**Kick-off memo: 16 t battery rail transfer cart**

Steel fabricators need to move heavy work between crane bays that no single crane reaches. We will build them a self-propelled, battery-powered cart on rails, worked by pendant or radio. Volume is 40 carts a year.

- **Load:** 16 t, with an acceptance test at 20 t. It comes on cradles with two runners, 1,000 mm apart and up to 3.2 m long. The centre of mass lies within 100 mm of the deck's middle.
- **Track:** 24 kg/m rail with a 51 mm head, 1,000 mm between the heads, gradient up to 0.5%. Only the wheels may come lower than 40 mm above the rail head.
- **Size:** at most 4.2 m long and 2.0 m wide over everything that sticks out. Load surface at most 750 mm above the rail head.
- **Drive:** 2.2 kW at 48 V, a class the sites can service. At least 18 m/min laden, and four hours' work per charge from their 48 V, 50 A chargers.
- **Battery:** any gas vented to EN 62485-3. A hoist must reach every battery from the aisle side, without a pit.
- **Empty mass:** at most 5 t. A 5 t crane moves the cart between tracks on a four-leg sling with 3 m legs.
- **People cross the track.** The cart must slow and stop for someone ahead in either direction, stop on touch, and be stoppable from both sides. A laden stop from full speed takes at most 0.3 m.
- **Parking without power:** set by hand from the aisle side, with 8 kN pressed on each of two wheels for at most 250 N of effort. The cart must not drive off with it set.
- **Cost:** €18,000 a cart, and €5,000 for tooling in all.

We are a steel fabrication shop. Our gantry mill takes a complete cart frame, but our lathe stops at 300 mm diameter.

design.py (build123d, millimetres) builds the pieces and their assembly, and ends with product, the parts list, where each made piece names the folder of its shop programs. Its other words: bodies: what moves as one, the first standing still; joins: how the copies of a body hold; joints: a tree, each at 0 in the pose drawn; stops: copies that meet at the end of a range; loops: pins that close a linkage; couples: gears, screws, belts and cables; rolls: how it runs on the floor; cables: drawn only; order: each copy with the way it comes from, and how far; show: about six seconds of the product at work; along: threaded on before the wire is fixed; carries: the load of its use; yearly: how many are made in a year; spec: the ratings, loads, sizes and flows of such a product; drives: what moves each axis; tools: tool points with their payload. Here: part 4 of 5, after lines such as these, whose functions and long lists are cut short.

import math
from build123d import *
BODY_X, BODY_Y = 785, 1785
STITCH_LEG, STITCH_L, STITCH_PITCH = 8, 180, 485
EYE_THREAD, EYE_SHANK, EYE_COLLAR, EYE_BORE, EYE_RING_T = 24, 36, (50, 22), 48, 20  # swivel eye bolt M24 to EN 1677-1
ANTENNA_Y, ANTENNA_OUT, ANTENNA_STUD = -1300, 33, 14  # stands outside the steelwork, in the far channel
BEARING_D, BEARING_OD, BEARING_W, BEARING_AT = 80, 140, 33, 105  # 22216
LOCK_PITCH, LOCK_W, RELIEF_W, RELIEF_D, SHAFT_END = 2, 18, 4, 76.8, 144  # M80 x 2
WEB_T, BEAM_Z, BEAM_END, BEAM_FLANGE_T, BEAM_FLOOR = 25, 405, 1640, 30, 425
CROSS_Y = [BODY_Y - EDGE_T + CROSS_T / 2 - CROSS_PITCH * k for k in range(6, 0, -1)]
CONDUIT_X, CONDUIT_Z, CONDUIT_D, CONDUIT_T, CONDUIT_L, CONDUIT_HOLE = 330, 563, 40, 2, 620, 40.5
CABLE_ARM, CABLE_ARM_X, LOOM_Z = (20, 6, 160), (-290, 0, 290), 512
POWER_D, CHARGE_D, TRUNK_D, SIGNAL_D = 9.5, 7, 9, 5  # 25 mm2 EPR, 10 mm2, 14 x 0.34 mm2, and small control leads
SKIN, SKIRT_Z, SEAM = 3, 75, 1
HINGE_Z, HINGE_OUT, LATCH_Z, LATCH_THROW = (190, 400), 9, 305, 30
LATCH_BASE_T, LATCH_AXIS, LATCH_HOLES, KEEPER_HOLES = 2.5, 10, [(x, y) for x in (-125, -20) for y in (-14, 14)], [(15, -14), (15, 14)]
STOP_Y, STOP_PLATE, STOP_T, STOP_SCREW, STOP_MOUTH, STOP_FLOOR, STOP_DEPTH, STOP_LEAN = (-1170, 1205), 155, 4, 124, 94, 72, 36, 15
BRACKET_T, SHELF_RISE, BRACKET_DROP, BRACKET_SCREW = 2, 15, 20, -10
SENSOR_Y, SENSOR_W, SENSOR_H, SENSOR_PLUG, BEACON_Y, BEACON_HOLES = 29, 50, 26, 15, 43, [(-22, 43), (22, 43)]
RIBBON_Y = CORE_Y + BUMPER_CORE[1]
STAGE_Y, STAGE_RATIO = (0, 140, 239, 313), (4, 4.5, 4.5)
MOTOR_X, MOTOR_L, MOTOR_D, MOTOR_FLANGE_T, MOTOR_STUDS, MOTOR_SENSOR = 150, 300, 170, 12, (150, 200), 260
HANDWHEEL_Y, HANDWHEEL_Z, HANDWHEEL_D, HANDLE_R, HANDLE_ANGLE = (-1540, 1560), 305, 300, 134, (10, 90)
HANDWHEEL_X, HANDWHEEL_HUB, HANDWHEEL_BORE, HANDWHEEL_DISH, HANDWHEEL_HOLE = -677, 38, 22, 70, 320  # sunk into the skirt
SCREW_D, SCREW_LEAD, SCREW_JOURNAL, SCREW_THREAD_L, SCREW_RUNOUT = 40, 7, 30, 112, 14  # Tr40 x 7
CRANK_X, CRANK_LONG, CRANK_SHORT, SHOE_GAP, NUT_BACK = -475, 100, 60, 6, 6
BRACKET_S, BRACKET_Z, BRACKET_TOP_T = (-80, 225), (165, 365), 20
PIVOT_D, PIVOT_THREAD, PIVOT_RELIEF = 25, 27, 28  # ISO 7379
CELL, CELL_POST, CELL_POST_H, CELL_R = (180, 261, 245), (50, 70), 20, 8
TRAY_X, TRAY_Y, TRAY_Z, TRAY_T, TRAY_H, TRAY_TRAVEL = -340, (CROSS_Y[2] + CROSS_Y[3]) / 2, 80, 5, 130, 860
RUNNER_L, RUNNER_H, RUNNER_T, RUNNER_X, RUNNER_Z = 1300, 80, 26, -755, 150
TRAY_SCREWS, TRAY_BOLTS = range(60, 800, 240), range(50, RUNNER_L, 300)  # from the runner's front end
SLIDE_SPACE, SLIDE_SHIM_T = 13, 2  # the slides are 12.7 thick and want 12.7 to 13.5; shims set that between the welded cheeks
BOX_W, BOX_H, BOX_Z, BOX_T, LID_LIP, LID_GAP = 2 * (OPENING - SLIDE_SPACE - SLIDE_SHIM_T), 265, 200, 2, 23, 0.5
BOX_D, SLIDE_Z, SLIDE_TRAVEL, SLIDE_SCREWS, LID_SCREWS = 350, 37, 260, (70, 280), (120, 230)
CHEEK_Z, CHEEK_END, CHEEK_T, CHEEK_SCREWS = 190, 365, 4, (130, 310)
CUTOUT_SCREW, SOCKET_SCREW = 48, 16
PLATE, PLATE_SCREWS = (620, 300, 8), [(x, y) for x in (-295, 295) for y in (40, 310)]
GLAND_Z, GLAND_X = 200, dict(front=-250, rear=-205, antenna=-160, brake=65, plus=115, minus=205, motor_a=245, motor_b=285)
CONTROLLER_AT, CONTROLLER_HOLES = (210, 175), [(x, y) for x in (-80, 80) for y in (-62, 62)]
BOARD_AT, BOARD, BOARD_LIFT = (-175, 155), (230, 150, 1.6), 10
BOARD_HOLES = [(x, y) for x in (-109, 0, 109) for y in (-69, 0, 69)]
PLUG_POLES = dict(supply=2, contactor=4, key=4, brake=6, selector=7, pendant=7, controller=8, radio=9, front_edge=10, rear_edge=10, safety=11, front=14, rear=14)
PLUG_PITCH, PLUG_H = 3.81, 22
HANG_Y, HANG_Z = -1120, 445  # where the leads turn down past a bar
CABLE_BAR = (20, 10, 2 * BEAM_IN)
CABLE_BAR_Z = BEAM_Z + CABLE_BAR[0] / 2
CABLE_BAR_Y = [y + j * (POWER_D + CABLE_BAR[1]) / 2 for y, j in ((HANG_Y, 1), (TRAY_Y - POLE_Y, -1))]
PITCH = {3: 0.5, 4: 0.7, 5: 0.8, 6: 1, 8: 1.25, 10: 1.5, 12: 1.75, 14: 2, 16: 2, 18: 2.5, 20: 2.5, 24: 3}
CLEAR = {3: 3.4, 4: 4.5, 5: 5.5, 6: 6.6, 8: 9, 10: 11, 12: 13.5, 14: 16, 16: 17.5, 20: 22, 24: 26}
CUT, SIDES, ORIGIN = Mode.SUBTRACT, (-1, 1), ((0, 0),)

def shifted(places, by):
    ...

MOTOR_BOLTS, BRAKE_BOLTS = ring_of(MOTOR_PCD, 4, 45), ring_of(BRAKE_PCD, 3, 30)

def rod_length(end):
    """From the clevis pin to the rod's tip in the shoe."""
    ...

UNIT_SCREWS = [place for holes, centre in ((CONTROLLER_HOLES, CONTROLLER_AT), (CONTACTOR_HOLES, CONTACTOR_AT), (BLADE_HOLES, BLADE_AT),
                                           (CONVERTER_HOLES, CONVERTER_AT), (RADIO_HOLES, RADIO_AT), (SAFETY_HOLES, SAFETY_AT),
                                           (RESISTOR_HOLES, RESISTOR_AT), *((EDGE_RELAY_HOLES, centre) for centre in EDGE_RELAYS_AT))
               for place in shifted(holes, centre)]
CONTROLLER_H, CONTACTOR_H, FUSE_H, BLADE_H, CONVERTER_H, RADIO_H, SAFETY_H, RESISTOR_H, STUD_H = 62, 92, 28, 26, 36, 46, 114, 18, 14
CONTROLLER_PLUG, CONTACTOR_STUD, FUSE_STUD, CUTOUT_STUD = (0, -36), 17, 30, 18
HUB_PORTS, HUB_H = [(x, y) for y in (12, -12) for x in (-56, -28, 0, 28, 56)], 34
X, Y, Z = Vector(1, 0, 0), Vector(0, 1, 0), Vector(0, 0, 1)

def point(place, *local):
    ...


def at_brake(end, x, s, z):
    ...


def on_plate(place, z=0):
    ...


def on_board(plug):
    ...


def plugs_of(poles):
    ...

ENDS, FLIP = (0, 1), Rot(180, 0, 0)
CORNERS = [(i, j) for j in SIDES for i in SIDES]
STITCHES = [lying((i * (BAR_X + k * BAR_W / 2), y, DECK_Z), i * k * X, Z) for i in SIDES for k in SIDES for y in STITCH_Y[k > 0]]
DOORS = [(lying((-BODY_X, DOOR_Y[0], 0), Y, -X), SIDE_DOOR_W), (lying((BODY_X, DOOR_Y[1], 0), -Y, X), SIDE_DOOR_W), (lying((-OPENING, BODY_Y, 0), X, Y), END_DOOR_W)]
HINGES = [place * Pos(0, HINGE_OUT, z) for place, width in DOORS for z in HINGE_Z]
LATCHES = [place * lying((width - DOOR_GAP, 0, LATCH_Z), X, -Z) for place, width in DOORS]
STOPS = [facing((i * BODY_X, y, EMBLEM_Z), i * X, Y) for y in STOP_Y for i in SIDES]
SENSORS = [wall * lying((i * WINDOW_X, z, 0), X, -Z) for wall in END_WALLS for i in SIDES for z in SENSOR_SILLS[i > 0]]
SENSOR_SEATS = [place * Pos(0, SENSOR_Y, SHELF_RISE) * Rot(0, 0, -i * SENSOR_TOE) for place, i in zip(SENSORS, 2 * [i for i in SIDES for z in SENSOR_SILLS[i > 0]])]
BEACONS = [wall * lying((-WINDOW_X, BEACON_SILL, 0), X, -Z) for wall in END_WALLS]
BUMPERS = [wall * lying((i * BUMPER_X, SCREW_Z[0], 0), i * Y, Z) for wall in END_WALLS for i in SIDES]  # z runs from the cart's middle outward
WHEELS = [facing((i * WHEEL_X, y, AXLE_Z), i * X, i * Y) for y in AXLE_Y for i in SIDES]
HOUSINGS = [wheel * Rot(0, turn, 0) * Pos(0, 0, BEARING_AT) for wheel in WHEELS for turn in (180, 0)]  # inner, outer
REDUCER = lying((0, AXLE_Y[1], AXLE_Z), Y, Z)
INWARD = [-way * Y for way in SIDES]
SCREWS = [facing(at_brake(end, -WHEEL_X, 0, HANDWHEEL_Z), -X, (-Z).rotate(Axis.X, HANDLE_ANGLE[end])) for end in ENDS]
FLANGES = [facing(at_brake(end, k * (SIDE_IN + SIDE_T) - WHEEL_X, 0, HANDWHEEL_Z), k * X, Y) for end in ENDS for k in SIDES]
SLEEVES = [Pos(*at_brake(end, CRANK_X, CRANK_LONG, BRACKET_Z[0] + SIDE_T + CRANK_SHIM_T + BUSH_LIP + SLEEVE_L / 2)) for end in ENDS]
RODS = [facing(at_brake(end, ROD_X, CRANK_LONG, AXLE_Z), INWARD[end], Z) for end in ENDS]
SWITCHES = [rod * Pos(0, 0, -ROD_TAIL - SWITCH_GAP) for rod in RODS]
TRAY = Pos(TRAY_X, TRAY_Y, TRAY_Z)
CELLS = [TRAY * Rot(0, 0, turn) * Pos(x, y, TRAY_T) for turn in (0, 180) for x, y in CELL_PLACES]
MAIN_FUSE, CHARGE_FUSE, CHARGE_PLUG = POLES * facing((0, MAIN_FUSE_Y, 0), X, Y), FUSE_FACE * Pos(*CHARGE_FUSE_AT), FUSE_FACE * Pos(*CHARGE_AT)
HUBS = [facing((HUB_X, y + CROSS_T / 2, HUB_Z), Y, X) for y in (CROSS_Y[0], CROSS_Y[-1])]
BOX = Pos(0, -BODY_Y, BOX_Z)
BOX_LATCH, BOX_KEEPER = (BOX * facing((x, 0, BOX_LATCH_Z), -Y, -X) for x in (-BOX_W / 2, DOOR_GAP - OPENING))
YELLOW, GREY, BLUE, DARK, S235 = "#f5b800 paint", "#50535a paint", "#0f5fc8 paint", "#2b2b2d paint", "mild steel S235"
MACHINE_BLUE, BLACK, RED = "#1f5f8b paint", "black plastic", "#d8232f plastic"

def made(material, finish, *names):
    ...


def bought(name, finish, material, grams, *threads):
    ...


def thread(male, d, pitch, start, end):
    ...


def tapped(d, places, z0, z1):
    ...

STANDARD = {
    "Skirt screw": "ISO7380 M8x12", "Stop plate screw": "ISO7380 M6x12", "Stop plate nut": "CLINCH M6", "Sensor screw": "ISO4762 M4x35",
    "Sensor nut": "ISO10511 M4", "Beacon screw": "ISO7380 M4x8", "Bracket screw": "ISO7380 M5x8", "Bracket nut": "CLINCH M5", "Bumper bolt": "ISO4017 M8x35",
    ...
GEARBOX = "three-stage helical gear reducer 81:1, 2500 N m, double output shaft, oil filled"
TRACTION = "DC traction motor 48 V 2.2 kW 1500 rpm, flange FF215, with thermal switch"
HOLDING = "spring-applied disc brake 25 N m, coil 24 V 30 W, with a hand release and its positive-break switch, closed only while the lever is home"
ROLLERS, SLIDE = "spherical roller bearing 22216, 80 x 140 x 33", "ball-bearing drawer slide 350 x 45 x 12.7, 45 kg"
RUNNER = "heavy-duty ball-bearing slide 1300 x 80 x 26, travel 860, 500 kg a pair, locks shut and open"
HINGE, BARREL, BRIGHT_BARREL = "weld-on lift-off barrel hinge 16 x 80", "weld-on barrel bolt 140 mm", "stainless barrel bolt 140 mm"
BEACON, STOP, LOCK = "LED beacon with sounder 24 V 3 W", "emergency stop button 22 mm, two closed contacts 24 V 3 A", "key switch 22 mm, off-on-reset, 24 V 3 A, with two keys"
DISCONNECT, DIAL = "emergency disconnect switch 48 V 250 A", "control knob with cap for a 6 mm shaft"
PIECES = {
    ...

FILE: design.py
    **made("alloy steel 42CrMo4", "steel", "Idle shaft", "Drive shaft"),
    **made("ductile iron", DARK, "Housing"),
    **made("cast iron", "cast iron", "Brake shoe"),
    **made("steel C45", "steel", "Spacer", "Locating ring"),
    **made("steel C45", "blackened steel", "Brake screw", "Front rod", "Rear rod"),
    **made("phosphor bronze", "bronze", "Brake nut"),
    **made("FR4", "green plastic", "Relay board"),
    **made(S235, YELLOW, "Lifting block", "Eye bolt rack", "Cable bar"),
    **{name: {"bought": size, "finish": BLACK if name == "Gland" else "zinc steel"} for name, size in STANDARD.items()},
    "Stitch weld": bought(f"filler wire ER70S-6, laid as a fillet {STITCH_LEG} x {STITCH_L}", YELLOW, S235, 55),
    "Lug weld": bought(f"filler wire ER70S-6, laid as a fillet {STITCH_LEG} round a lifting lug", YELLOW, S235, 60),
    "Eye bolt": bought(f"swivel lifting eye bolt M{EYE_THREAD} x {EYE_SHANK}, forged, EN 1677-1, 3.2 t in any direction", "#c0281e paint", "alloy steel 42CrMo4", 900,
                       thread(True, EYE_THREAD, PITCH[EYE_THREAD], 0, -EYE_SHANK)),
    "Deck plug": bought(f"flush push-in blanking plug for a {CLEAR[EYE_THREAD]} mm hole", "#f5b800 plastic", "TPE", 3),
    "Hinge pin": bought(f"pin half of a {HINGE}", YELLOW, S235, 80),
    "Hinge cap": bought(f"socket half of a {HINGE}", YELLOW, S235, 60),
    "Latch base": bought(BARREL, YELLOW, S235, 190),
    "Latch bolt": bought(BARREL, YELLOW, S235, 90),
    "Latch keeper": bought("weld-on keeper for a 10 mm barrel bolt", YELLOW, S235, 30),
    "Drawer latch base": bought(BRIGHT_BARREL, "stainless steel", "stainless steel 304", 190),
    "Drawer latch bolt": bought(BRIGHT_BARREL, "stainless steel", "stainless steel 304", 90),
    "Drawer latch keeper": bought("stainless keeper for a 10 mm barrel bolt", "stainless steel", "stainless steel 304", 30),
    "Stop button": bought(STOP, RED, "PA6", 45, thread(True, 22, 1.5, 0, -16)),
    "Stop contact": bought(STOP, BLACK, "PA6", 40, thread(False, 22, 1.5, -SKIN, -SKIN - 16)),
    "Sensor": bought("infrared time-of-flight area sensor 24 V 3 W, field 120 degrees wide and 60 high, two taught box zones to 2.5 m, a relay output for each", "#8c4a36 plastic", "ABS", 90),
    "Beacon base": bought(BEACON, BLACK, "ABS", 90, *tapped(4, shifted(BEACON_HOLES, (0, -BEACON_Y)), 0, 9), thread(True, 58, 2, 20, 14)),
    "Beacon lens": bought(BEACON, "#b01822 plastic", "PC", 30, thread(False, 58, 2, 14, 22)),
    "Ribbon switch": bought("pressure ribbon switch 793 mm, 24 V, closes when pressed, four-wire lead for 8.2 kOhm monitoring", BLACK, "PVC", 167),
    "Wheel key": bought("parallel key DIN 6885 A 25 x 14 x 100", "steel", "steel C45", 260),
    "Coupling key": bought("parallel key DIN 6885 A 18 x 11 x 70", "steel", "steel C45", 100),
    "Handwheel key": bought("parallel key DIN 6885 A 6 x 6 x 28", "steel", "steel C45", 8),
    "Housing seal": bought("shaft seal DIN 3760 100 x 125 x 12", "black rubber", "rubber NBR", 70),
    "Cap seal": bought("shaft seal DIN 3760 75 x 100 x 10", "black rubber", "rubber NBR", 45),
    "Bearing inner ring": bought(ROLLERS, "steel", "bearing steel 100Cr6", 1300),
    "Bearing outer ring": bought(ROLLERS, "steel", "bearing steel 100Cr6", 800),
    "Lock nut": bought("self-locking shaft nut KMK 16, M80 x 2", "steel", "steel C45", 520, thread(False, BEARING_D, LOCK_PITCH, 0, LOCK_W)),
    "Grease nipple": bought("grease nipple DIN 71412 C, M6, angled 90 degrees", "zinc steel", "steel C45", 9, thread(True, 6, 1, 0, -5)),
    "Reducer case": bought(GEARBOX, MACHINE_BLUE, "cast iron", 82000, *tapped(12, shifted(MOTOR_BOLTS, (STAGE_Y[3], 0)), MOTOR_X, MOTOR_X - 18)),
    "Reducer output": bought(GEARBOX, "steel", "alloy steel 42CrMo4", 32000),
    "Reducer slow shaft": bought(GEARBOX, "steel", "case-hardening steel 16MnCr5", 9000),
    "Reducer fast shaft": bought(GEARBOX, "steel", "case-hardening steel 16MnCr5", 3900),
    "Reducer input": bought(GEARBOX, "steel", "case-hardening steel 16MnCr5", 1300),
    "Coupling half": bought("half of a crowned gear coupling, bore 60, 2500 N m", "blackened steel", "steel C45", 5600),
    "Motor stator": bought(TRACTION, MACHINE_BLUE, S235, 24000, *tapped(6, BRAKE_BOLTS, MOTOR_L, MOTOR_L - 14)),
    "Motor rotor": bought(TRACTION, "steel", "steel C45", 11000),
    "Motor brake": bought(HOLDING, "zinc steel", S235, 4800),
    "Motor brake disc": bought(HOLDING, "blackened steel", "steel C45", 500),
    "Rod bush": bought("flanged bronze bush ISO 2795 35 x 45 x 25", "bronze", "sintered bronze", 135),
    "Crank bush": bought("flanged bronze bush ISO 2795 25 x 32 x 32", "bronze", "sintered bronze", 78),
    "Screw bush": bought("flanged bronze bush ISO 2795 30 x 38 x 20", "bronze", "sintered bronze", 72),
    "Thrust washer": bought("hardened and ground shaft washer WS 81106, 30 x 47 x 3", "steel", "bearing steel 100Cr6", 24),
    "Thrust bearing": bought("needle thrust bearing AXK 3047 with two washers AS 3047, 30 x 47 x 4", "steel", "bearing steel 100Cr6", 28),
    "Screw shim": bought("pack of shim rings DIN 988 30 x 42, 4 mm nominal", "steel", "steel C45", 21),
    "Crank shim": bought("pack of shim rings DIN 988 25 x 35, 2 mm nominal", "steel", "steel C45", 7),
    "Guide washer": bought("thick washer DIN 7349 13 x 30 x 6", "zinc steel", "steel C45", 27),
    "Reducer pin": bought("spring pin ISO 8752 12 x 50", "blackened steel", "spring steel", 28),
    "Clevis pin": bought("spring pin ISO 8752 12 x 32", "blackened steel", "spring steel", 18),
    "Shoe pin": bought("spring pin ISO 8752 8 x 55", "blackened steel", "spring steel", 13),
    "Pivot screw": bought("shoulder screw ISO 7379 25 x 200, M20", "blackened steel", "alloy steel 42CrMo4", 930,
                          thread(True, 20, 2.5, BRACKET_Z[0] - BRACKET_Z[1], BRACKET_Z[0] - BRACKET_Z[1] - PIVOT_THREAD)),
    "Release switch": bought("inductive proximity switch M18, 8 mm, 24 V 0.3 W", "nickel", "brass C360", 60, thread(True, 18, 1, 0, -50)),
    "Release switch nut": bought("sensor nut M18 x 1", "nickel", "brass C360", 8, thread(False, 18, 1, 0, 4)),
    "Handwheel": bought("dished three-spoke handwheel 300 mm, bore 22 with keyway", "chrome", "cast iron", 3500,
                        *tapped(10, [(HANDLE_R, 0)], HANDWHEEL_DISH + 13, HANDWHEEL_DISH - 3)),
    "Handle": bought("revolving fold-down handle M10 x 115, sprung flat", "chrome", "steel C45", 310, thread(True, 10, 1.5, 0, -13)),
    "Battery": bought("sealed lead-acid traction battery 6 V 200 Ah, with lifting eyes", "#3a3d42 plastic", "ABS", 34000),
    "Battery plug": bought("floating drawer plug, two 8 mm pins in a shroud, 48 V 175 A", "grey plastic", "PC", 380),
    "Battery socket": bought("drawer socket, two recessed finger-safe contacts, 48 V 175 A", "grey plastic", "PC", 260),
    "Runner outer": bought(RUNNER, "zinc steel", S235, 8500, *tapped(8, [(x, 0) for x in TRAY_BOLTS], 0, 8)),
    "Runner inner": bought(RUNNER, "zinc steel", S235, 6500, *tapped(8, [(x, 0) for x in TRAY_SCREWS], RUNNER_T, 16)),
    "Charge plug": bought("charging connector 48 V 50 A, with a pilot contact that opens when mated", "grey plastic", "PC", 60),
    "Distribution box": bought("terminal box with ten M12 sockets, linked inside as needed, 24 V 4 A", "#d9a520 plastic", "PA6", 320),
    "Grommet": bought("open grommet 40 x 30, groove 8", "black rubber", "rubber EPDM", 12),
    "Conduit bush": bought("push-in end bush for 40 mm conduit", BLACK, "PA6", 4),
    "Lead bush": bought("rubber cable sleeve 8 x 5 x 36", "black rubber", "rubber EPDM", 1),
    **{f"Plug {poles}-way": bought(f"pluggable terminal block 3.81 mm, {poles} poles, 8 A, coded, with its header", "#3f9b4f plastic", "PA6", poles) for poles in sorted(set(PLUG_POLES.values()))},
    "Slide outer": bought(SLIDE, "blackened steel", "steel DC01", 420, *tapped(5, [(y, 0) for y in CHEEK_SCREWS], 0, 4)),
    "Slide inner": bought(SLIDE, "blackened steel", "steel DC01", 260, *tapped(5, [(y, 0) for y in SLIDE_SCREWS], SLIDE_SPACE, 8.5)),
    "Motor controller": bought("reversing DC motor controller 48 V 150 A, with logic supply, ramps, neutral interlock, creep and limit inputs, and brake output", "#25272b paint", "aluminium 6063-T6", 1800),
    "Contactor": bought("main contactor 48 V 200 A, coil 24 V 10 W, with mirror contact", BLACK, "PBT-GF30", 650),
    "Safety relay": bought("two-channel safety relay 24 V 2 W, cross-fault detection, monitored reset, two outputs of 6 A, on its screw foot", "#e8d80a plastic", "PA6", 190),
    "Edge relay": bought("safety edge relay 24 V 2 W, 8.2 kOhm input, two force-guided outputs and a signal contact, on its screw foot", "#e8d80a plastic", "PA6", 180),
    "Precharge resistor": bought("aluminium-housed resistor 100 Ohm 50 W", "aluminium", "aluminium 6063-T6", 35),
    "Main fuse": bought("battery fuse 100 A 80 V DC, breaks 10 kA, in its covered holder", BLACK, "PBT-GF30", 220),
    "Charge fuse": bought("ANL fuse 50 A 80 V in its holder", BLACK, "PBT-GF30", 160),
    "Control fuse": bought("blade fuse 5 A 80 V in its holder", BLACK, "PA6", 25),
    "Converter": bought("DC-DC converter 48 V to 24 V 120 W, short-circuit proof", "aluminium", "aluminium 6063-T6", 450),
    "Radio receiver": bought("radio remote receiver 24 V 2 W, two travel relays, and two stop relays that also drop when the link is lost", "#e08a1e plastic", "ABS", 380),
    "Antenna": bought("panel antenna 433 MHz with its coaxial lead", BLACK, "TPE", 20, thread(True, 6, 0.75, 0, -ANTENNA_STUD)),
    "Board spacer": bought("hexagon spacer M3 x 10, male and female", "brass", "brass C360", 2, thread(True, 3, 0.5, 0, -5), thread(False, 3, 0.5, BOARD_LIFT, 3)),
    "Key switch": bought(LOCK, BLACK, "zinc", 80, thread(True, 22, 1.5, 0, -16)),
    "Keys": bought(LOCK, "nickel", "nickel silver", 20),

    "Selector": bought("selector switch 22 mm, radio or pendant, three poles, 24 V 3 A", BLACK, "PA6", 50, thread(True, 22, 1.5, 0, -16)),
    "Switch nut": bought("panel nut M22 x 1.5", BLACK, "PA6", 3, thread(False, 22, 1.5, 0, 6)),
    "Charge gauge": bought("battery charge gauge 48 V 1 W, 52 mm", BLACK, "ABS", 110, thread(True, 52, 1.5, 0, -45)),
    "Gauge nut": bought("panel nut M52 x 1.5", BLACK, "PA6", 9, thread(False, 52, 1.5, 0, 8)),
    "Disconnect switch": bought(DISCONNECT, "zinc steel", "PBT-GF30", 520, thread(True, 10, 1.5, 32, 16), *tapped(5, [(k * CUTOUT_SCREW, 0) for k in SIDES], -BOX_T, -BOX_T - 8)),
    "Disconnect knob": bought("mushroom knob 54 mm for a disconnect switch", RED, "PA6", 40, thread(False, 10, 1.5, 18, 32)),
    "Pendant socket": bought("flanged circular socket, 7 poles, 24 V 5 A, with a cap that bridges the stop poles", "nickel", "zinc", 70),
    "Potentiometer": bought("potentiometer 5 kOhm 2 W", "zinc steel", "zinc", 35, thread(True, 10, 0.75, 0, 7)),
    "Dial": bought(DIAL, BLACK, "ABS", 15),
    "Dial cap": bought(DIAL, "#e8d80a plastic", "ABS", 1),
    "Pull knob": bought("star knob 52 mm with M8 stud", BLACK, "PA6", 50, thread(True, 8, 1.25, 0, -14)),
}


# ---------------------------------------------------------------- bodies, joins and joints
def one(name, k):
    return f"{name}-{k + 1}"


def some(name, count, batch=0):
    """That many copies, from the given batch of them."""
    return [one(name, batch * count + k) for k in range(count)]


def singles(*names):
    return [one(name, 0) for name in names]


def joined(how, firsts, seconds):
    """Pairs the two lists; the shorter one is spread evenly over the longer."""
    count = max(len(firsts), len(seconds))
    return [[firsts[k * len(firsts) // count], seconds[k * len(seconds) // count], how] for k in range(count)]


SHAFTS, ROD_COPIES, DOOR_COPIES = some("Idle shaft", 2) + some("Drive shaft", 2), singles("Front rod", "Rear rod"), some("Side door", 2) + ["End door-1"]
SIDE_PANELS = singles("Front near panel", "Front far panel", "Rear near panel", "Rear far panel")
HINGE_PANELS, KEEPER_PANELS = [SIDE_PANELS[0], SIDE_PANELS[3], "Sensor panel-2"], [SIDE_PANELS[2], SIDE_PANELS[1], "Beacon panel-2"]
CAP_COPIES = some("Blind cap", 4) + ["Through cap-1", "Blind cap-5", "Through cap-2", "Blind cap-6"]
PLUG_COPIES = [copy for poles in sorted(set(PLUG_POLES.values())) for copy in some(f"Plug {poles}-way", len(plugs_of(poles)))]
END_POST_COPIES, CORNER_PANELS = ["Keeper post-1"] + some("Door post", 7)[4:], ["Beacon panel-1", "Sensor panel-1", "Beacon panel-2", "Sensor panel-2"]
PANEL_NUTS = [some("Stop plate nut", 4, k) for k in range(4)]
PANEL_NUTS += [[nut for n in brackets for nut in some("Bracket nut", 2, n)] for brackets in ((0, 6), (1, 2), (3, 7), (4, 5))]
EDGE_COPIES, GLAND_COUNT, BOX_SCREW_COUNT = singles("Side channel", "Far channel"), len(GLAND_X), len(PLATE_SCREWS + UNIT_SCREWS)
END_NAMES, DOOR_NAMES = ("front", "rear"), ("near door", "far door", "end door")


def wheel_set(k):
    return [one("Wheel", k), SHAFTS[k], one("Wheel key", k), one("Spacer", k), *some("Bearing inner ring", 2, k), *some("Lock nut", 2, k)]


BODIES = {
    "frame": ["Deck-1"],
    "near idle wheel": wheel_set(0),
    "far idle wheel": wheel_set(1),
    "drive axle": wheel_set(2) + wheel_set(3) + some("Coupling half", 4) + some("Coupling key", 2) + some("Coupling bolt", 12) + some("Coupling nut", 12) + ["Reducer output-1"],
    "slow shaft": ["Reducer slow shaft-1"],
    "fast shaft": ["Reducer fast shaft-1"],
    "rotor": singles("Reducer input", "Motor rotor", "Motor brake disc"),
    "drawer": singles("Box shell", "Box lid", "Backplate", "Motor controller", "Contactor", "Control fuse", "Converter", "Radio receiver", "Safety relay", "Precharge resistor", "Relay board",
                      "Key switch", "Keys", "Selector", "Charge gauge", "Gauge nut", "Disconnect switch", "Disconnect knob", "Pendant socket", "Pull knob", "Pull knob nut",
                      "Drawer latch base")
    + [copy for name, count in (("Box side", 2), ("Lid screw", 4), ("Lid nut", 4), ("Slide inner", 2), ("Slide screw", 4), ("Box screw", BOX_SCREW_COUNT), ("Disconnect screw", 2),
                                ("Edge relay", 2), ("Board spacer", len(BOARD_HOLES)), ("Board screw", len(BOARD_HOLES)), ("Socket screw", 4), ("Socket nut", 4),
                                ("Gland", GLAND_COUNT), ("Gland nut", GLAND_COUNT), ("Switch nut", 2), ("Potentiometer", 2), ("Potentiometer nut", 2), ("Dial", 2), ("Dial cap", 2), ("Latch screw", 4), ("Latch nut", 4))
       for copy in some(name, count)] + PLUG_COPIES,
    "drawer bolt": ["Drawer latch bolt-1"],
    "battery tray": singles("Battery tray", "Battery packing", "Clamp bar", "Battery socket", "Main fuse") + some("Battery", 8) + some("Tray screw", 2 * len(TRAY_SCREWS))
    + [copy for name in ("Runner inner", "Battery stop", "Tie rod", "Tie nut", "Clamp nut", "Battery plug screw", "Fuse screw") for copy in some(name, 2)],
}

# The frame, brackets, cranks and control box are MAG welded; the top bars by stitch welds. Welds under the skirts are dressed flush.
JOINS = [
    *joined("weld", some("Beam web", 4) + some("Top bar", 2) + some("Cross beam", 6) + some("Stringer", 6) + EDGE_COPIES + some("End channel", 2), ["Deck-1"]),
    *joined("weld", some("Beam web", 4), ["Beam flange-1", "Beam flange-3"]), *joined("weld", some("Beam web", 4), ["Beam flange-2", "Beam flange-4"]),
    *joined("weld", some("Diaphragm", 16), ["Beam web-1", "Beam web-3"]), *joined("weld", some("Diaphragm", 16), ["Beam flange-1", "Beam flange-3"]),
    *joined("weld", some("Bearing pad", 8), some("Beam web", 4)), *joined("weld", some("Gusset", 16), some("Beam web", 4)), *joined("weld", some("Gusset", 16), some("Bearing pad", 8)),
    *joined("weld", some("Cross beam", 6), ["Beam web-2"]), *joined("weld", some("Cross beam", 6), ["Beam web-3"]),
    *joined("weld", some("Stringer", 6), some("Cross beam", 6)), *joined("weld", some("Stringer", 6), some("Cross beam", 6)[1:] + ["End channel-2"]),
    *joined("weld", some("Conduit", 4), ["Cross beam-2", "Cross beam-4"]), *joined("weld", some("Conduit", 4), ["Cross beam-3", "Cross beam-5"]),
    *joined("weld", some("Outrigger", 12), ["Beam web-1", "Beam web-4"]), *joined("weld", some("Outrigger", 12), EDGE_COPIES),
    *[[part, end, "weld"] for end in some("End channel", 2) for part in EDGE_COPIES + some("Beam web", 4)],
    *joined("weld", some("Lifting lug", 4), EDGE_COPIES), *joined("weld", some("Stitch weld", len(STITCHES)), some("Top bar", 2)),
    *joined("weld", some("Lug weld", 8), some("Lifting lug", 4)),
    *joined("weld", some("Lifting block", 4), ["Beam web-1", "Beam web-4"]), *joined("weld", some("Lifting block", 4), EDGE_COPIES),
    *joined("press", some("Deck plug", 4), ["Deck-1"]), ["Eye bolt rack-1", "Stringer-6", "weld"],
    *joined("weld", some("Bumper strut", 8), some("Beam web", 4) * 2), *joined("weld", some("Bumper strut", 8), some("End rail", 4)),
    *[[carrier, part, "weld"] for carrier in some("Tray carrier", 2) for part in ("Beam flange-1", "Beam flange-3", "Socket bar-1")],
    *joined("press", some("Reducer pin", 2), ["Drive pad-1"]), *joined("press", some("Reducer pin", 2), ["Reducer case-1"]),
    *[[hanger, part, "weld"] for hanger in some("Drive hanger", 2) for part in ("Cross beam-5", "Cross beam-6", "Drive pad-1")],
    *[[part, web, "weld"] for part in some("Brake pad", 2) for web in some("Beam web", 2)], *joined("weld", some("Rod guide", 2), ["Beam flange-1"]),
    *joined("weld", some("Corner post", 4) + some("Door post", 4) + some("Skirt tab", 4), EDGE_COPIES * 6),
    *joined("weld", END_POST_COPIES, some("End channel", 2)),
    *joined("weld", some("Cable arm", 6), ["Cross beam-1", "Cross beam-6"]), ["Fuse plate-1", "Beam web-4", "weld"],
    *[[bar, web, "weld"] for bar in some("Cable bar", 2) for web in ("Beam web-2", "Beam web-3")],
    *[[rail, post, "weld"] for k, rail in enumerate(some("Front rail", 2) + some("Rear rail", 2)) for post in (one("Corner post", k), one("Door post", k))],
    *[[one("End rail", k), post, "weld"] for k in range(4) for post in (one("Corner post", k), END_POST_COPIES[k])],
    *joined("weld", some("Door stop", 3), ["Door post-3", "Door post-2", END_POST_COPIES[3]]),
    *joined("weld", some("Sill", 2), END_POST_COPIES), *joined("weld", some("Cheek", 2), END_POST_COPIES[:2]), *joined("weld", some("Cheek", 2), ["Cross beam-1"]),
    *joined("glue", some("Wear strip", 2), some("Top bar", 2)), ["Direction plate-1", "Side channel-1", "glue"],
    *joined("weld", some("Stop well", 4), some("Stop plate", 4)), *joined("press", some("Conduit bush", 8), some("Conduit", 4)),
    *joined("weld", some("Hinge pin", 6), HINGE_PANELS), *joined("weld", some("Hinge cap", 6), DOOR_COPIES),
    *joined("weld", some("Latch base", 3), DOOR_COPIES), *joined("weld", some("Latch keeper", 3), KEEPER_PANELS),
    *joined("glue", some("Bumper cap", 8), some("Bumper", 4)), *joined("glue", some("Bumper core", 16), some("Bumper bar", 4)),
    *joined("glue", some("Ribbon switch", 4), some("Bumper core", 16)),
    *joined("press", some("Lead bush", 4), some("End rail", 2) + some("End rail", 2, 1)[::-1]),
    *joined("press", some("Wheel", 4), SHAFTS), *joined("press", some("Bearing inner ring", 8), SHAFTS),
    *joined("press", some("Housing seal", 8), some("Housing", 8)), *joined("press", some("Cap seal", 2), some("Through cap", 2)),
    *joined("press", some("Coupling half", 4), some("Drive shaft", 2) + ["Reducer output-1"] * 2),
    *joined("weld", some("Bracket side", 4), some("Bracket top", 2)),
    *[join for name in ("Bracket shelf", "Guide wall") for join in joined("weld", some("Bracket side", 4), some(name, 2))],
    *joined("weld", some("Crank fork", 4), some("Crank sleeve", 2)), *joined("weld", some("Crank arm", 2), some("Crank sleeve", 2)),
    *joined("press", some("Crank bush", 4), some("Crank sleeve", 2)), *joined("press", some("Screw bush", 4), some("Bearing flange", 4)),
    *joined("press", some("Clevis pin", 2), ROD_COPIES), *joined("press", some("Shoe pin", 2), ROD_COPIES), *joined("press", some("Shoe pin", 2), some("Brake shoe", 2)),
    *joined("press", some("Rod bush", 4), ["Guide wall-1", "Guide flange-1", "Guide wall-2", "Guide flange-2"]),
    *joined("weld", some("Battery stop", 2), ["Battery tray-1"]), ["Battery packing-1", "Battery tray-1", "glue"],
    *joined("weld", some("Box side", 2), ["Box shell-1"]), *joined("press", some("Dial", 2), some("Potentiometer", 2)),
    *[join for nuts, panel in zip(PANEL_NUTS, SIDE_PANELS + CORNER_PANELS) for join in joined("press", nuts, [panel])],
    *joined("press", some("Lid nut", 4), some("Box side", 2)), *joined("press", some("Socket nut", 4), ["Box shell-1"]),
    *joined("solder", PLUG_COPIES, ["Relay board-1"]),
]


def hinge(name, at, axis, **more):
    return {"name": name, "type": "hinge", "on": "frame", "moves": name, "at": list(at), "axis": list(axis), **more}


def slide(name, at, axis, travel, on="frame", **more):
    return {"name": name, "type": "slide", "on": on, "moves": name, "at": list(at), "axis": list(axis), "range": list(travel), **more}


STAGES, STAGE_COPIES = ("drive axle", "slow shaft", "fast shaft", "rotor"), singles("Reducer output", "Reducer slow shaft", "Reducer fast shaft", "Reducer input")
NUT_ON = SHOE_GAP * CRANK_LONG / CRANK_SHORT
BRAKE_OFF, BRAKE_ON, DOOR_OPEN, DOOR_CLEAR = -360 * NUT_BACK / SCREW_LEAD, 360 * NUT_ON / SCREW_LEAD, 178, 100
JOINTS = [hinge("near idle wheel", WHEELS[0].position, X), hinge("far idle wheel", WHEELS[1].position, X),
          *[hinge(name, point(REDUCER, y, 0, 0), X) for name, y in zip(STAGES, STAGE_Y)],
          slide("drawer", point(BOX, 0, 0, SLIDE_Z), -Y, (0, SLIDE_TRAVEL), after={"drawer bolt": LATCH_THROW}),
          slide("drawer bolt", point(BOX_LATCH, -50, 0, LATCH_AXIS), X, (0, LATCH_THROW), "drawer"),
          slide("battery tray", point(TRAY, 0, 0, RUNNER_Z - TRAY_Z), -X, (0, TRAY_TRAVEL), after={"near door bolt": LATCH_THROW, "near door": DOOR_CLEAR},
                holds_by=["Runner inner-1", "Runner outer-1"])]
COUPLES = [{"follows": STAGES[k + 1], "drive": STAGES[k], "ratio": -ratio, "between": [STAGE_COPIES[k + 1], STAGE_COPIES[k]], "unit": True} for k, ratio in enumerate(STAGE_RATIO)]
LOOPS, STOPS_AT = [], [{"joint": "drawer", "at": at, "between": ["Slide inner-1", "Slide outer-1"]} for at in (0, SLIDE_TRAVEL)]
STOPS_AT += [{"joint": "battery tray", "at": at, "between": ["Runner inner-1", "Runner outer-1"]} for at in (0, TRAY_TRAVEL)]

for end, name in enumerate(END_NAMES):
    wheel, nut, crank, rod = (f"{name} {part}" for part in ("handwheel", "nut", "crank", "shoe"))
    BODIES[wheel] = [one(part, end) for part in ("Brake screw", "Handwheel", "Handle", "Handwheel key", "End washer", "Handwheel screw", "Thrust bearing", "Screw shim")] + some("Thrust washer", 2, end)
    BODIES[nut] = [one("Brake nut", end), one("Grease nipple", len(HOUSINGS) + end)]
    BODIES[crank] = [one("Crank sleeve", end), one("Crank arm", end), *some("Crank fork", 2, end), *some("Crank bush", 2, end)]
    BODIES[rod] = [ROD_COPIES[end], one("Clevis pin", end), one("Brake shoe", end), one("Shoe pin", end)]
    trunnion = at_brake(end, CRANK_X, 0, HANDWHEEL_Z)
    JOINTS += [hinge(wheel, SCREWS[end].position, X, range=[BRAKE_OFF, BRAKE_ON], holds_by=[one("Brake screw", end), one("Brake nut", end)]),
               slide(nut, trunnion, -X, (-NUT_BACK, NUT_ON)),
               hinge(crank, SLEEVES[end].position, Z, range=sorted(SIDES[end] * math.degrees(math.atan(s / CRANK_LONG)) for s in (-NUT_BACK, NUT_ON))),
               slide(rod, RODS[end].position, INWARD[end], (-NUT_BACK * CRANK_SHORT / CRANK_LONG, SHOE_GAP))]
    COUPLES += [{"follows": nut, "drive": wheel, "ratio": SCREW_LEAD / 360, "between": [one("Brake nut", end), one("Brake screw", end)]}]
    LOOPS += [{"between": [crank, nut], "type": "slot", "at": list(trunnion), "axis": [0, 0, 1], "along": [0, 1, 0]},
              {"between": [crank, rod], "type": "slot", "at": list(RODS[end].position), "axis": [0, 0, 1], "along": [1, 0, 0]}]
    STOPS_AT += [{"joint": wheel, "at": BRAKE_ON, "between": [one("Brake shoe", end), one("Wheel", 2 * end)]},
                 {"joint": wheel, "at": BRAKE_OFF, "between": [one("Brake nut", end), one("Bracket side", 2 * end + 1)]}]

# The doors fold back onto the skirt. Each bolt's knob drops into a notch, which is left out
for k, name in enumerate(DOOR_NAMES):
    BODIES[name], BODIES[f"{name} bolt"] = [DOOR_COPIES[k], one("Latch base", k), *some("Hinge cap", 2, k)], [one("Latch bolt", k)]
    JOINTS += [hinge(name, HINGES[2 * k].position, Z, range=[0, DOOR_OPEN], after={f"{name} bolt": LATCH_THROW}),
               slide(f"{name} bolt", point(LATCHES[k], -50, 0, LATCH_AXIS), -Plane(LATCHES[k]).x_dir, (0, LATCH_THROW), name)]
    STOPS_AT += [{"joint": name, "at": 0, "between": [DOOR_COPIES[k], one("Door stop", k)]}]


# ---------------------------------------------------------------- order of assembly
def put(copies, *moves):
    """The copies come in along these moves, which are listed from their place outward."""
    step = {"put": [copies] if isinstance(copies, str) else copies}
    if len(moves) == 1:
        return {**step, "from": [round(v, 6) for v in moves[0].normalized()], "travel": round(moves[0].length)}
    return {**step, "path": [[round(v, 3) for v in move] for move in moves]} if moves else step


def group(name, *steps):
    return {"group": name, "steps": list(steps)}


def out_of(place):
    return Plane(place).z_dir


def beam_steps(k):
    return group(f"beam {k + 1}", put(one("Beam web", 2 * k)), put(one("Beam flange", 2 * k), X * 60), put(some("Diaphragm", 8, k), Z * 250),
                 put(one("Beam web", 2 * k + 1), X * 60), put(one("Beam flange", 2 * k + 1), Z * 60), put(some("Bearing pad", 4, k), -Z * 60),
                 put(some("Gusset", 4, 2 * k), -X * 60), put(some("Gusset", 4, 2 * k + 1), X * 60))


DOWN = -Z * 650
FRAME_STEPS = [
    beam_steps(0), put("@beam 1"), put(some("Cross beam", 6), X * 100), put(some("Stringer", 6), X * 450),
    put(some("Conduit", 2), -Y * 1500), put(some("Conduit", 2, 1), Y * 1750), beam_steps(1), put("@beam 2", X * 100),
    *[step for k, i in enumerate(SIDES) for step in (put(some("Outrigger", 6, k) + some("Lifting block", 2, k), i * X * 100), put(EDGE_COPIES[k], i * X * 60))],
    *[put(one("End channel", k), j * Y * 100) for k, j in enumerate(SIDES)],
    *[put(some(name, count, k), i * X * 100) for k, i in enumerate(SIDES) for name, count in (("Lifting lug", 2), ("Lug weld", 4))],
    put("Deck-1", Z * 60), put(some("Top bar", 2), Z * 60), put(some("Stitch weld", len(STITCHES)), Z * 60),
    *[put(some(name, count), DOWN) for name, count in (("Drive hanger", 2), ("Drive pad", 1), ("Brake pad", 2), ("Rod guide", 2), ("Cable arm", 6), ("Fuse plate", 1),
                                                       ("Corner post", 4), ("Door post", 7), ("Keeper post", 1), ("Skirt tab", 4), ("Cheek", 2), ("Eye bolt rack", 1),
                                                       ("Front rail", 2), ("Rear rail", 2), ("End rail", 4), ("Bumper strut", 8), ("Sill", 2), ("Cable bar", 2), ("Tray carrier", 2))],
    put("Socket bar-1", Z * 20, -Y * 700, DOWN),
    *[put(one("Door stop", k), Plane(place).y_dir * 60) for k, (place, width) in enumerate(DOORS)],
]
PANELS, PANEL_WAYS = SIDE_PANELS + CORNER_PANELS, [i * X * 80 for i in SIDES * 2] + [j * Y * 80 for i, j in CORNERS]


def skirt_welds():
    """On the bare frame the panels are clamped in place, and posts, rails and tabs drilled and tapped from their holes. Hinges, bolts and keepers
    are tacked with each door set in its opening. Doors and panels then come off, and are welded out on the bench."""
    steps = []
    for panel, nuts, way in zip(PANELS, PANEL_NUTS, PANEL_WAYS):
        fittings = [some("Hinge pin", 2, k) for k in range(3) if HINGE_PANELS[k] == panel] + [one("Latch keeper", k) for k in range(3) if KEEPER_PANELS[k] == panel]
        steps += [group(f"panel {PANELS.index(panel) + 1}", put(panel), *[put(copies, way) for copies in fittings], put(nuts, -way))]
    for k, (place, width) in enumerate(DOORS):
        way = Plane(place).y_dir * 80
        steps += [group(DOOR_NAMES[k], put(DOOR_COPIES[k]), put(some("Hinge cap", 2, k), way), put([one("Latch base", k), one("Latch bolt", k)], way))]
    return steps


def brake_steps(end):
    """The brake is built whole on the bench; the guide flange is centred on the rod once that is in."""
    name, way = END_NAMES[end], INWARD[end]
    outer, inner = 2 * end, 2 * end + 1
    return [
        *[group(f"flange {k + 1}", put(one("Bearing flange", k)), put(one("Screw bush", k), out_of(FLANGES[k]) * -40)) for k in (outer, inner)],
        group(f"{name} guide", put(one("Guide flange", end)), put(one("Rod bush", 2 * end + 1), -way * 40)),
        group(f"{name} nut", put(one("Brake nut", end)), put(one("Grease nipple", len(HOUSINGS) + end), -way * 40)),
        group(f"{name} crank", put(one("Crank sleeve", end)), put(one("Crank fork", 2 * end), Z * 120), put(one("Crank fork", 2 * end + 1), Z * 60),
              put(one("Crank arm", end), -Z * 60), put(one("Crank bush", 2 * end), -Z * 60), put(one("Crank bush", 2 * end + 1), Z * 60)),
        group(f"{name} switch", put(one("Switch plate", end)), put(one("Release switch", end), -way * 80),
              put(one("Release switch nut", 2 * end), -way * 80), put(one("Release switch nut", 2 * end + 1), way * 60)),
        group(f"{name} brake", put(one("Bracket top", end)), put(some("Bracket side", 2, end), -Z * 60), put(one("Bracket shelf", end), -Z * 60),
              put(one("Guide wall", end), -Z * 100), put(one("Rod bush", 2 * end), way * 100), put(f"@{name} crank", -way * 300),
              put(one("Crank shim", end), -way * 300), put(one("Pivot screw", end), -Z * 250),
              put(f"@{name} nut", -way * 150), put(f"@{name} switch", -way * 170), put(some("Switch plate screw", 2, end), -way * 150),
              {**put(one("Brake screw", end), -X * 12 * SCREW_LEAD, -X * 370), "lead": SCREW_LEAD, "at": list(SCREWS[end].position)},
              *[put(copy, -X * 250) for copy in (one("Thrust washer", outer), one("Screw shim", end), f"@flange {outer + 1}", some("Flange bolt", 2, outer))],
              *[put(copy, X * 60) for copy in (one("Thrust washer", inner), one("Thrust bearing", end), f"@flange {inner + 1}", some("Flange bolt", 2, inner))]),
        put(f"@{name} brake", -Z * 140, X * 53, DOWN), put(some("Bracket bolt", 4, end), DOWN),
        put(ROD_COPIES[end], way * (rod_length(end) - 50), DOWN), put(one("Clevis pin", end), DOWN),
        put(f"@{name} guide", way * 110, DOWN), put(some("Guide washer", 2, end), way * 10, DOWN), put(some("Guide bolt", 2, end), way * 55, DOWN),
        put(one("Brake shoe", end), way * 40, DOWN), put(one("Shoe pin", end), X * 70, DOWN),
    ]


def wheel_steps(k):
    out, key, name = out_of(WHEELS[k]), Plane(WHEELS[k]).x_dir, f"wheel unit {k + 1}"
    steps = [put(SHAFTS[k]), put(one("Wheel key", k), key * 60), put(one("Wheel", k), out * 220), put(one("Spacer", k), out * 100)]
    for n, way in ((2 * k, -out * 200), (2 * k + 1, out * 200)):
        rings = some("Locating ring", 2, k) * (n % 2 == 0)
        steps += [group(f"housing {n + 1}", put(one("Housing", n)), put(one("Housing seal", n), way), put(one("Grease nipple", n), -Z * 60)), put(f"@housing {n + 1}", way),
                  *[put(ring, way) for ring in rings[:1]], put([one("Bearing inner ring", n), one("Bearing outer ring", n)], way),
                  *[put(ring, way) for ring in rings[1:]], put(one("Lock nut", n), way), put(CAP_COPIES[n], way), put(some("Cap bolt", 4, n), way)]
        if CAP_COPIES[n].startswith("Through"):
            steps += [put(one("Cap seal", k - 2), way), put(one("Coupling key", k - 2), key * 200), put(one("Coupling half", k - 2), way)]
    steps += [put(some("Housing shim", 2, k), Z * 60)]
    return [group(name, *steps), put(f"@{name}", -Z * 12, INWARD[k // 2] * 15, DOWN), put(some("Housing washer", 4, k), DOWN), put(some("Housing bolt", 4, k), DOWN)]


DRIVE_STEPS = [
    group("drive", put(["Reducer case-1", *STAGE_COPIES]), put("Coupling half-3", -X * 100), put("Coupling half-4", X * 100),
          put(singles("Motor stator", "Motor rotor"), X * 150), put(some("Motor screw", 4), X * 350),
          put(singles("Motor brake", "Motor brake disc"), X * 60), put(some("Motor brake screw", 3), X * 100), put(some("Reducer shim", 4), Z * 60)),
    put("@drive", DOWN), put(some("Reducer washer", 4), DOWN), put(some("Reducer bolt", 4), DOWN), put(some("Reducer pin", 2), DOWN),
    *[put([one(name, 6 * k + n) for n in holes], i * X * length, i * j * Y * 90, DOWN) for k, i in enumerate(SIDES)
      for name, length in (("Coupling bolt", -45), ("Coupling nut", 20)) for j, holes in ((1, (0, 5)), (-1, (1, 2, 3, 4)))],
]

BATTERY_STEPS = [
    group("battery", put("Battery tray-1"), put(some("Battery stop", 2), Z * 200), put("Battery packing-1", Z * 200),
          *[step for k, j in enumerate(SIDES) for step in (put([one("Runner outer", k), one("Runner inner", k)], j * Y * 60),
                                                           put(some("Tray screw", len(TRAY_SCREWS), k), -j * Y * 30, Z * 200))],
          put(singles("Battery socket", "Main fuse"), X * 60), put(some("Battery plug screw", 2) + some("Fuse screw", 2), X * 80),
          *[put(some(name, 2), Z * 300) for name in ("Tie rod", "Tie nut")],
          *[put(cell, Z * 300) for cell in some("Battery", 8)], put("Clamp bar-1", Z * 250), put(some("Clamp nut", 2), Z * 250)),
    put("Battery plug-1", DOWN), put(some("Battery plug screw", 2, 1), DOWN), put("@battery", -X * 1400), put(some("Runner shim", 2), DOWN),
    *[put(some("Tray bolt", len(TRAY_BOLTS), k), j * Y * 30, DOWN) for k, j in enumerate(SIDES)],
    put(singles("Charge fuse", "Charge plug"), X * 200), put(some("Fuse screw", 2, 1) + some("Charge plug screw", 2), X * 200),
    put("Antenna-1", Z * 20, X * 80), put("Antenna nut-1", DOWN),
    *[put(some(name, count), Y * 170, DOWN) for name, count in (("Distribution box", 2), ("Distribution box screw", 4), ("Grommet", 3))],
]

IN, OUT = Z * 300, -Y * 80
DRAWER_STEPS = [
    group("board", put("Relay board-1"), put(PLUG_COPIES, Z * 40)),
    *[group(f"side {k + 1}", put(one("Box side", k)), put(some("Lid nut", 2, k), -Z * 20)) for k in range(2)],
    group("drawer", put("Box shell-1"), put(some("Socket nut", 4), Y * 20, IN), put("@side 1", IN), put("@side 2", IN),
          put("Backplate-1", IN), put(some("Box screw", 4), -Z * 60),
          *[step for k, i in enumerate(SIDES) for step in (put([one("Slide outer", k), one("Slide inner", k)], i * X * 60), put(some("Slide screw", 2, k), -i * X * 30, IN))],
          put("Disconnect switch-1", Y * 55, IN), put(some("Disconnect screw", 2), OUT),
          put(singles("Motor controller", "Contactor", "Control fuse", "Converter", "Radio receiver", "Safety relay", "Precharge resistor") + some("Edge relay", 2), IN),
          put(some("Box screw", BOX_SCREW_COUNT)[len(PLATE_SCREWS):], IN),
          put(some("Board spacer", len(BOARD_HOLES)), IN), put("@board", IN), put(some("Board screw", len(BOARD_HOLES)), IN),
          put(some("Gland", GLAND_COUNT), Y * 60), put(some("Gland nut", GLAND_COUNT), -Y * 20, IN),
          put(singles("Drawer latch base", "Drawer latch bolt"), OUT), put(some("Latch screw", 4), OUT), put(some("Latch nut", 4), Y * 12, X * 10, IN),
          put(singles("Key switch", "Keys"), OUT), put(singles("Selector", "Charge gauge", "Pendant socket", "Pull knob"), OUT), put(some("Socket screw", 4), OUT),
          put(some("Switch nut", 2) + singles("Gauge nut", "Pull knob nut"), Y * 60, IN),
          put("Disconnect knob-1", OUT), put(some("Potentiometer", 2), Y * 30, IN), put(some("Potentiometer nut", 2), OUT),
          *[put([one("Dial", k), one("Dial cap", k)], OUT) for k in range(2)], put("Box lid-1", Z * 60), put(some("Lid screw", 4), Z * 60)),
    put("@drawer", -Y * 450), put(some("Slide shim", 2), DOWN), *[put(some("Cheek screw", 2, k), i * X * 15, DOWN) for k, i in enumerate(SIDES)],
    put("Drawer latch keeper-1", -X * 20, OUT), put(some("Keeper screw", 2), OUT),
]


def panel_steps(panel, **more):
    k = PANELS.index(panel)
    return [{**put(f"@panel {k + 1}", PANEL_WAYS[k]), **more}, put(some("Skirt screw", 6, k) if k < 4 else some("Skirt screw", 3, k + 4), PANEL_WAYS[k])]


def skirt_steps():
    steps = []
    for k, (place, width) in enumerate(DOORS):  # a door is lowered onto its pins standing open, and swung shut; its bolt is drawn back for the keeper's panel
        swing, drawn = {"at": list(HINGES[2 * k].position), "axis": list(Z), "angle": 90}, {one("Latch bolt", k): list(Plane(place).x_dir * -LATCH_THROW)}
        steps += [*panel_steps(HINGE_PANELS[k]), {**put(f"@{DOOR_NAMES[k]}", Z * 30, Plane(place).y_dir * 80), "turn": swing}, *panel_steps(KEEPER_PANELS[k], aside=drawn)]
    for k, place in enumerate(STOPS):
        way = out_of(place) * 120
        steps += [group(f"stop {k + 1}", put(one("Stop plate", k)), put(one("Stop well", k), -way), put(one("Stop button", k), way), put(one("Stop contact", k), -way)),
                  put(f"@stop {k + 1}", way), put(some("Stop plate screw", 4, k), way)]
    for k, place in enumerate(SENSORS):
        way = Plane(place).y_dir * -120
        steps += [group(f"sensor {k + 1}", put(one("Sensor bracket", k)), put(one("Sensor", k), Z * 60), put(some("Sensor screw", 2, k), Z * 60),
                        put(some("Sensor nut", 2, k), -Z * 60)),
                  put(f"@sensor {k + 1}", way), put(some("Bracket screw", 2, k), way)]
    for k, j in enumerate(SIDES):
        steps += [group(f"beacon {k + 1}", put(one("Beacon bracket", k)), put([one("Beacon base", k), one("Beacon lens", k)], Z * 60), put(some("Beacon screw", 2, k), -Z * 60)),
                  put(f"@beacon {k + 1}", j * Y * 120), put(some("Bracket screw", 2, len(SENSORS) + k), j * Y * 60)]
    for k, place in enumerate(BUMPERS):
        way, along = Plane(place).y_dir, out_of(place) * 850
        steps += [group(f"bumper bar {k + 1}", put(one("Bumper bar", k)), put(some("Bumper core", 4, k), way * 60), put(one("Ribbon switch", k), way * 60)),
                  group(f"bumper {k + 1}", put(one("Bumper", k)), put(f"@bumper bar {k + 1}", along), put(one("Bumper spacer", k), along),
                        put(one("Bumper cap", 2 * k), -along), put(one("Bumper cap", 2 * k + 1), along)),
                  put(f"@bumper {k + 1}", way * 100), put(some("Bumper bolt", 2, k), -way * 40, DOWN), put(one("Lead bush", k), -way * 40, DOWN)]
    return steps + [*[put(one("Handwheel key", end), Plane(SCREWS[end]).x_dir * 20, -X * 100) for end in ENDS],
                    *[put(some(name, 2), -X * 100) for name in ("Handwheel", "End washer", "Handwheel screw", "Handle")],
                    put(some("Wear strip", 2), Z * 60), put("Direction plate-1", -X * 100), put(some("Deck plug", 4), Z * 60)]


# The welded frame is turned over and its pads are machined. Frame, panels and doors are then painted, and nothing is welded on the cart after that.
# Drawer and battery tray go in first, while a straight driver still reaches the screws of their slides. The main fuse's link goes in last of all.
ORDER = [*FRAME_STEPS, *skirt_welds(), *[put(some("Conduit bush", 8)[k::2], j * Y * 90, DOWN) for k, j in enumerate(SIDES)],
         *panel_steps(CORNER_PANELS[0]), *panel_steps(CORNER_PANELS[1]), *DRAWER_STEPS, *BATTERY_STEPS, *brake_steps(0), *brake_steps(1),
         *[step for k in range(4) for step in wheel_steps(k)], *DRIVE_STEPS, put(some("Eye bolt", 4), X * 60, DOWN), *skirt_steps()]


# ---------------------------------------------------------------- cables
# The leads are tied to the cable arms and bars; ties, lugs and terminal boots are left out
RISER_X, CORNER_Y, SLACK_Z, CROSSING_Z = 368, 1647, 220, 388
PLUS, MINUS, SIGNAL = "red rubber", "black rubber", "grey plastic"


def laid(body, d, *corners):
    """Points along straight runs between the corners, each of which is bent to 3.2 diameters."""
    corners = [Vector(c) for c in corners]
    corners = [c for k, c in enumerate(corners) if k == 0 or (c - corners[k - 1]).length > 0.01]
    ways = [(b - a).normalized() for a, b in zip(corners, corners[1:])]
    points = [(corners[0], ways[0])]
    for corner, before, after in zip(corners[1:], ways, ways[1:]):
        reach = 3.2 * d * math.tan(math.radians(before.get_angle(after)) / 2)
        points += [(corner - before * reach, before), (corner + after * reach, after)] * (reach > 0.01)
    return [[body, [round(v, 2) for v in spot], [round(v, 4) for v in way]] for spot, way in points + [(corners[-1], ways[-1])]]


def cable(d, finish, fixed=(), in_drawer=(), in_tray=()):
    runs = (("frame", fixed), ("drawer", in_drawer), ("battery tray", in_tray))
    return {"d": d, "finish": finish, "through": [p for body, corners in runs if corners for p in laid(body, d, *corners)]}


def arch(a, b, z):
    return [a, (a[0], a[1], z), (b[0], b[1], z), b]


def into_drawer(d, finish, corners, gland, target):
    """From a run on the frame down into a hanging loop, through a gland, and on to a terminal inside."""
    x, z, back = GLAND_X[gland], BOX_Z + GLAND_Z, BOX_D - BODY_Y
    last = corners[-1]
    return cable(d, finish, [*corners, (last[0], HANG_Y, last[2]), (x, HANG_Y, HANG_Z), (x, HANG_Y, SLACK_Z)],
                 [(x, back + 90, SLACK_Z), (x, back + 90, z), (x, back - 55, z), (target[0], target[1], z), target])


def into_hub(end, port, corners):
    """From a riser, along the loom under the cross members, and into one of the box's sockets."""
    x, y, z = point(HUBS[end], *HUB_PORTS[port], HUB_H)
    lane, last = y + 35 + 8 * port, corners[-1]
    return cable(SIGNAL_D, SIGNAL, [*corners, (last[0], lane, last[2]), (last[0], lane, LOOM_Z), (x, lane, LOOM_Z), (x, lane, z), (x, y, z)])


def hub_leads(end):
    """Stop buttons, sensors, beacon, bumpers and the release switch of one end."""
    j, runs = SIDES[end], []
    for place in STOPS[2 * end:2 * end + 2]:
        x, y, z = point(place, 0, 0, -STOP_DEPTH - SKIN - 42)
        out, aside = math.copysign(1, x), y + j * 55
        runs += [[(x, y, z), (x - out * 30, y, z), (x - out * 30, aside, z), (out * (RISER_X + 14), aside, z), (out * (RISER_X + 14), aside, LOOM_Z)]]
    starts = [[point(seat, 0, SENSOR_W / 2 + SENSOR_PLUG + more, SENSOR_H / 2) for more in (0, 15)] for seat in SENSOR_SEATS[3 * end:3 * end + 3]]
    starts += [[point(BEACONS[end], 0, BEACON_Y + 42, SHELF_RISE + 7)]] + [[point(place, 0, RIBBON_Y, 0)] for place in BUMPERS[2 * end:2 * end + 2]]
    for i in SIDES:
        for k, (*first, (x, y, z)) in enumerate(sorted((s for s in starts if s[0][0] * i > 0), key=lambda s: s[0][2])):
            riser, turn, level = i * (RISER_X + 7 * (k - 1)), j * CORNER_Y, LOOM_Z if end else CONDUIT_Z + 7 * (k - 1)
            under = z if z < CROSSING_Z else BEAM_Z - 40
            run = [*first, (x, y, z), (x, turn, z), (x, turn, under), (riser, turn, under), (riser, turn, level)]
            runs += [run if end else run + [(riser, turn + 35, level), (i * CONDUIT_X, CROSS_Y[0] - 40, level)]]
    x, y, z = point(SWITCHES[end], 0, 0, -62)
    turn, lane = HANDWHEEL_Y[end] + j * 45, point(HUBS[end], 0, 0, HUB_H + 35 + 8 * len(runs))[1]
    runs += [[(x, y, z), (x, turn, z), (-RISER_X - 6, turn, z), (-RISER_X - 6, turn, 440), (-RISER_X - 6, lane, 440)]]
    return [into_hub(end, port, run) for port, run in enumerate(runs)]


def post(cell, side):
    """Side -1 is plus and 1 is minus."""
    return point(CELLS[cell], side * CELL_POST[0], CELL_POST[1], CELL[2] + CELL_POST_H)


def stud(unit, x, high, y=0):
    return point(on_plate(unit), x, y, high + STUD_H)


def plug(name):
    return point(on_board(name), 0, 0, PLUG_H)


def from_face(x, z, depth, target, level):
    """From the back of a panel device up to a level, and down to a terminal."""
    start = point(BOX, x, depth, z)
    return cable(SIGNAL_D, SIGNAL, in_drawer=[start, *arch((start[0], start[1] + 18, start[2]), target, level)])


def controller_plug(x):
    return stud(CONTROLLER_AT, CONTROLLER_PLUG[0] + x, CONTROLLER_H, CONTROLLER_PLUG[1])

def charge_leads(plus, minus):
    """From the battery plug under the far beam to the charge fuse and the charge plug."""
    fuse = [point(CHARGE_FUSE, k * FUSE_STUD, 0, FUSE_H + STUD_H) for k in SIDES]
    live, pilot, neutral = (point(CHARGE_PLUG, -24, v, 8) for v in (-9, 0, 9))
    bend, low, side, tied = fuse[0][0] + 32, CROSSING_Z, minus[0] + 60, BEAM_Z - CHARGE_D / 2
    x, y, z = neutral
    cables = [cable(POWER_D, PLUS, [fuse[0], (bend, *fuse[0][1:]), (bend, fuse[0][1], low - 20), (RISER_X, plus[1], low - 20),
                                    (side, plus[1], HANG_Z), (side, plus[1], plus[2] - 7), (plus[0] + 9, plus[1], plus[2] - 7)]),
              cable(CHARGE_D, PLUS, [fuse[1], (bend, *fuse[1][1:]), (bend, fuse[1][1], live[2]), (x, fuse[1][1], live[2]), live]),
              cable(CHARGE_D, MINUS, [neutral, (x, y - 86, z), (x, y - 86, low), (side, y - 86, tied), (side, minus[1], tied),
                                      (side, minus[1], minus[2] - 9), (minus[0] + 9, minus[1], minus[2] - 9)])]
    lane, y = -CONDUIT_X - 7, CABLE_BAR_Y[1] - (SIGNAL_D + CABLE_BAR[1]) / 2
    return cables, [pilot, (x, y, pilot[2]), (x, y, low + 10), (RISER_X, y, low + 10), (side + 40, y, CABLE_BAR_Z), (lane, y, CABLE_BAR_Z),
                    (lane, y, CONDUIT_Z), (lane, CROSS_Y[1] - 60, CONDUIT_Z)]
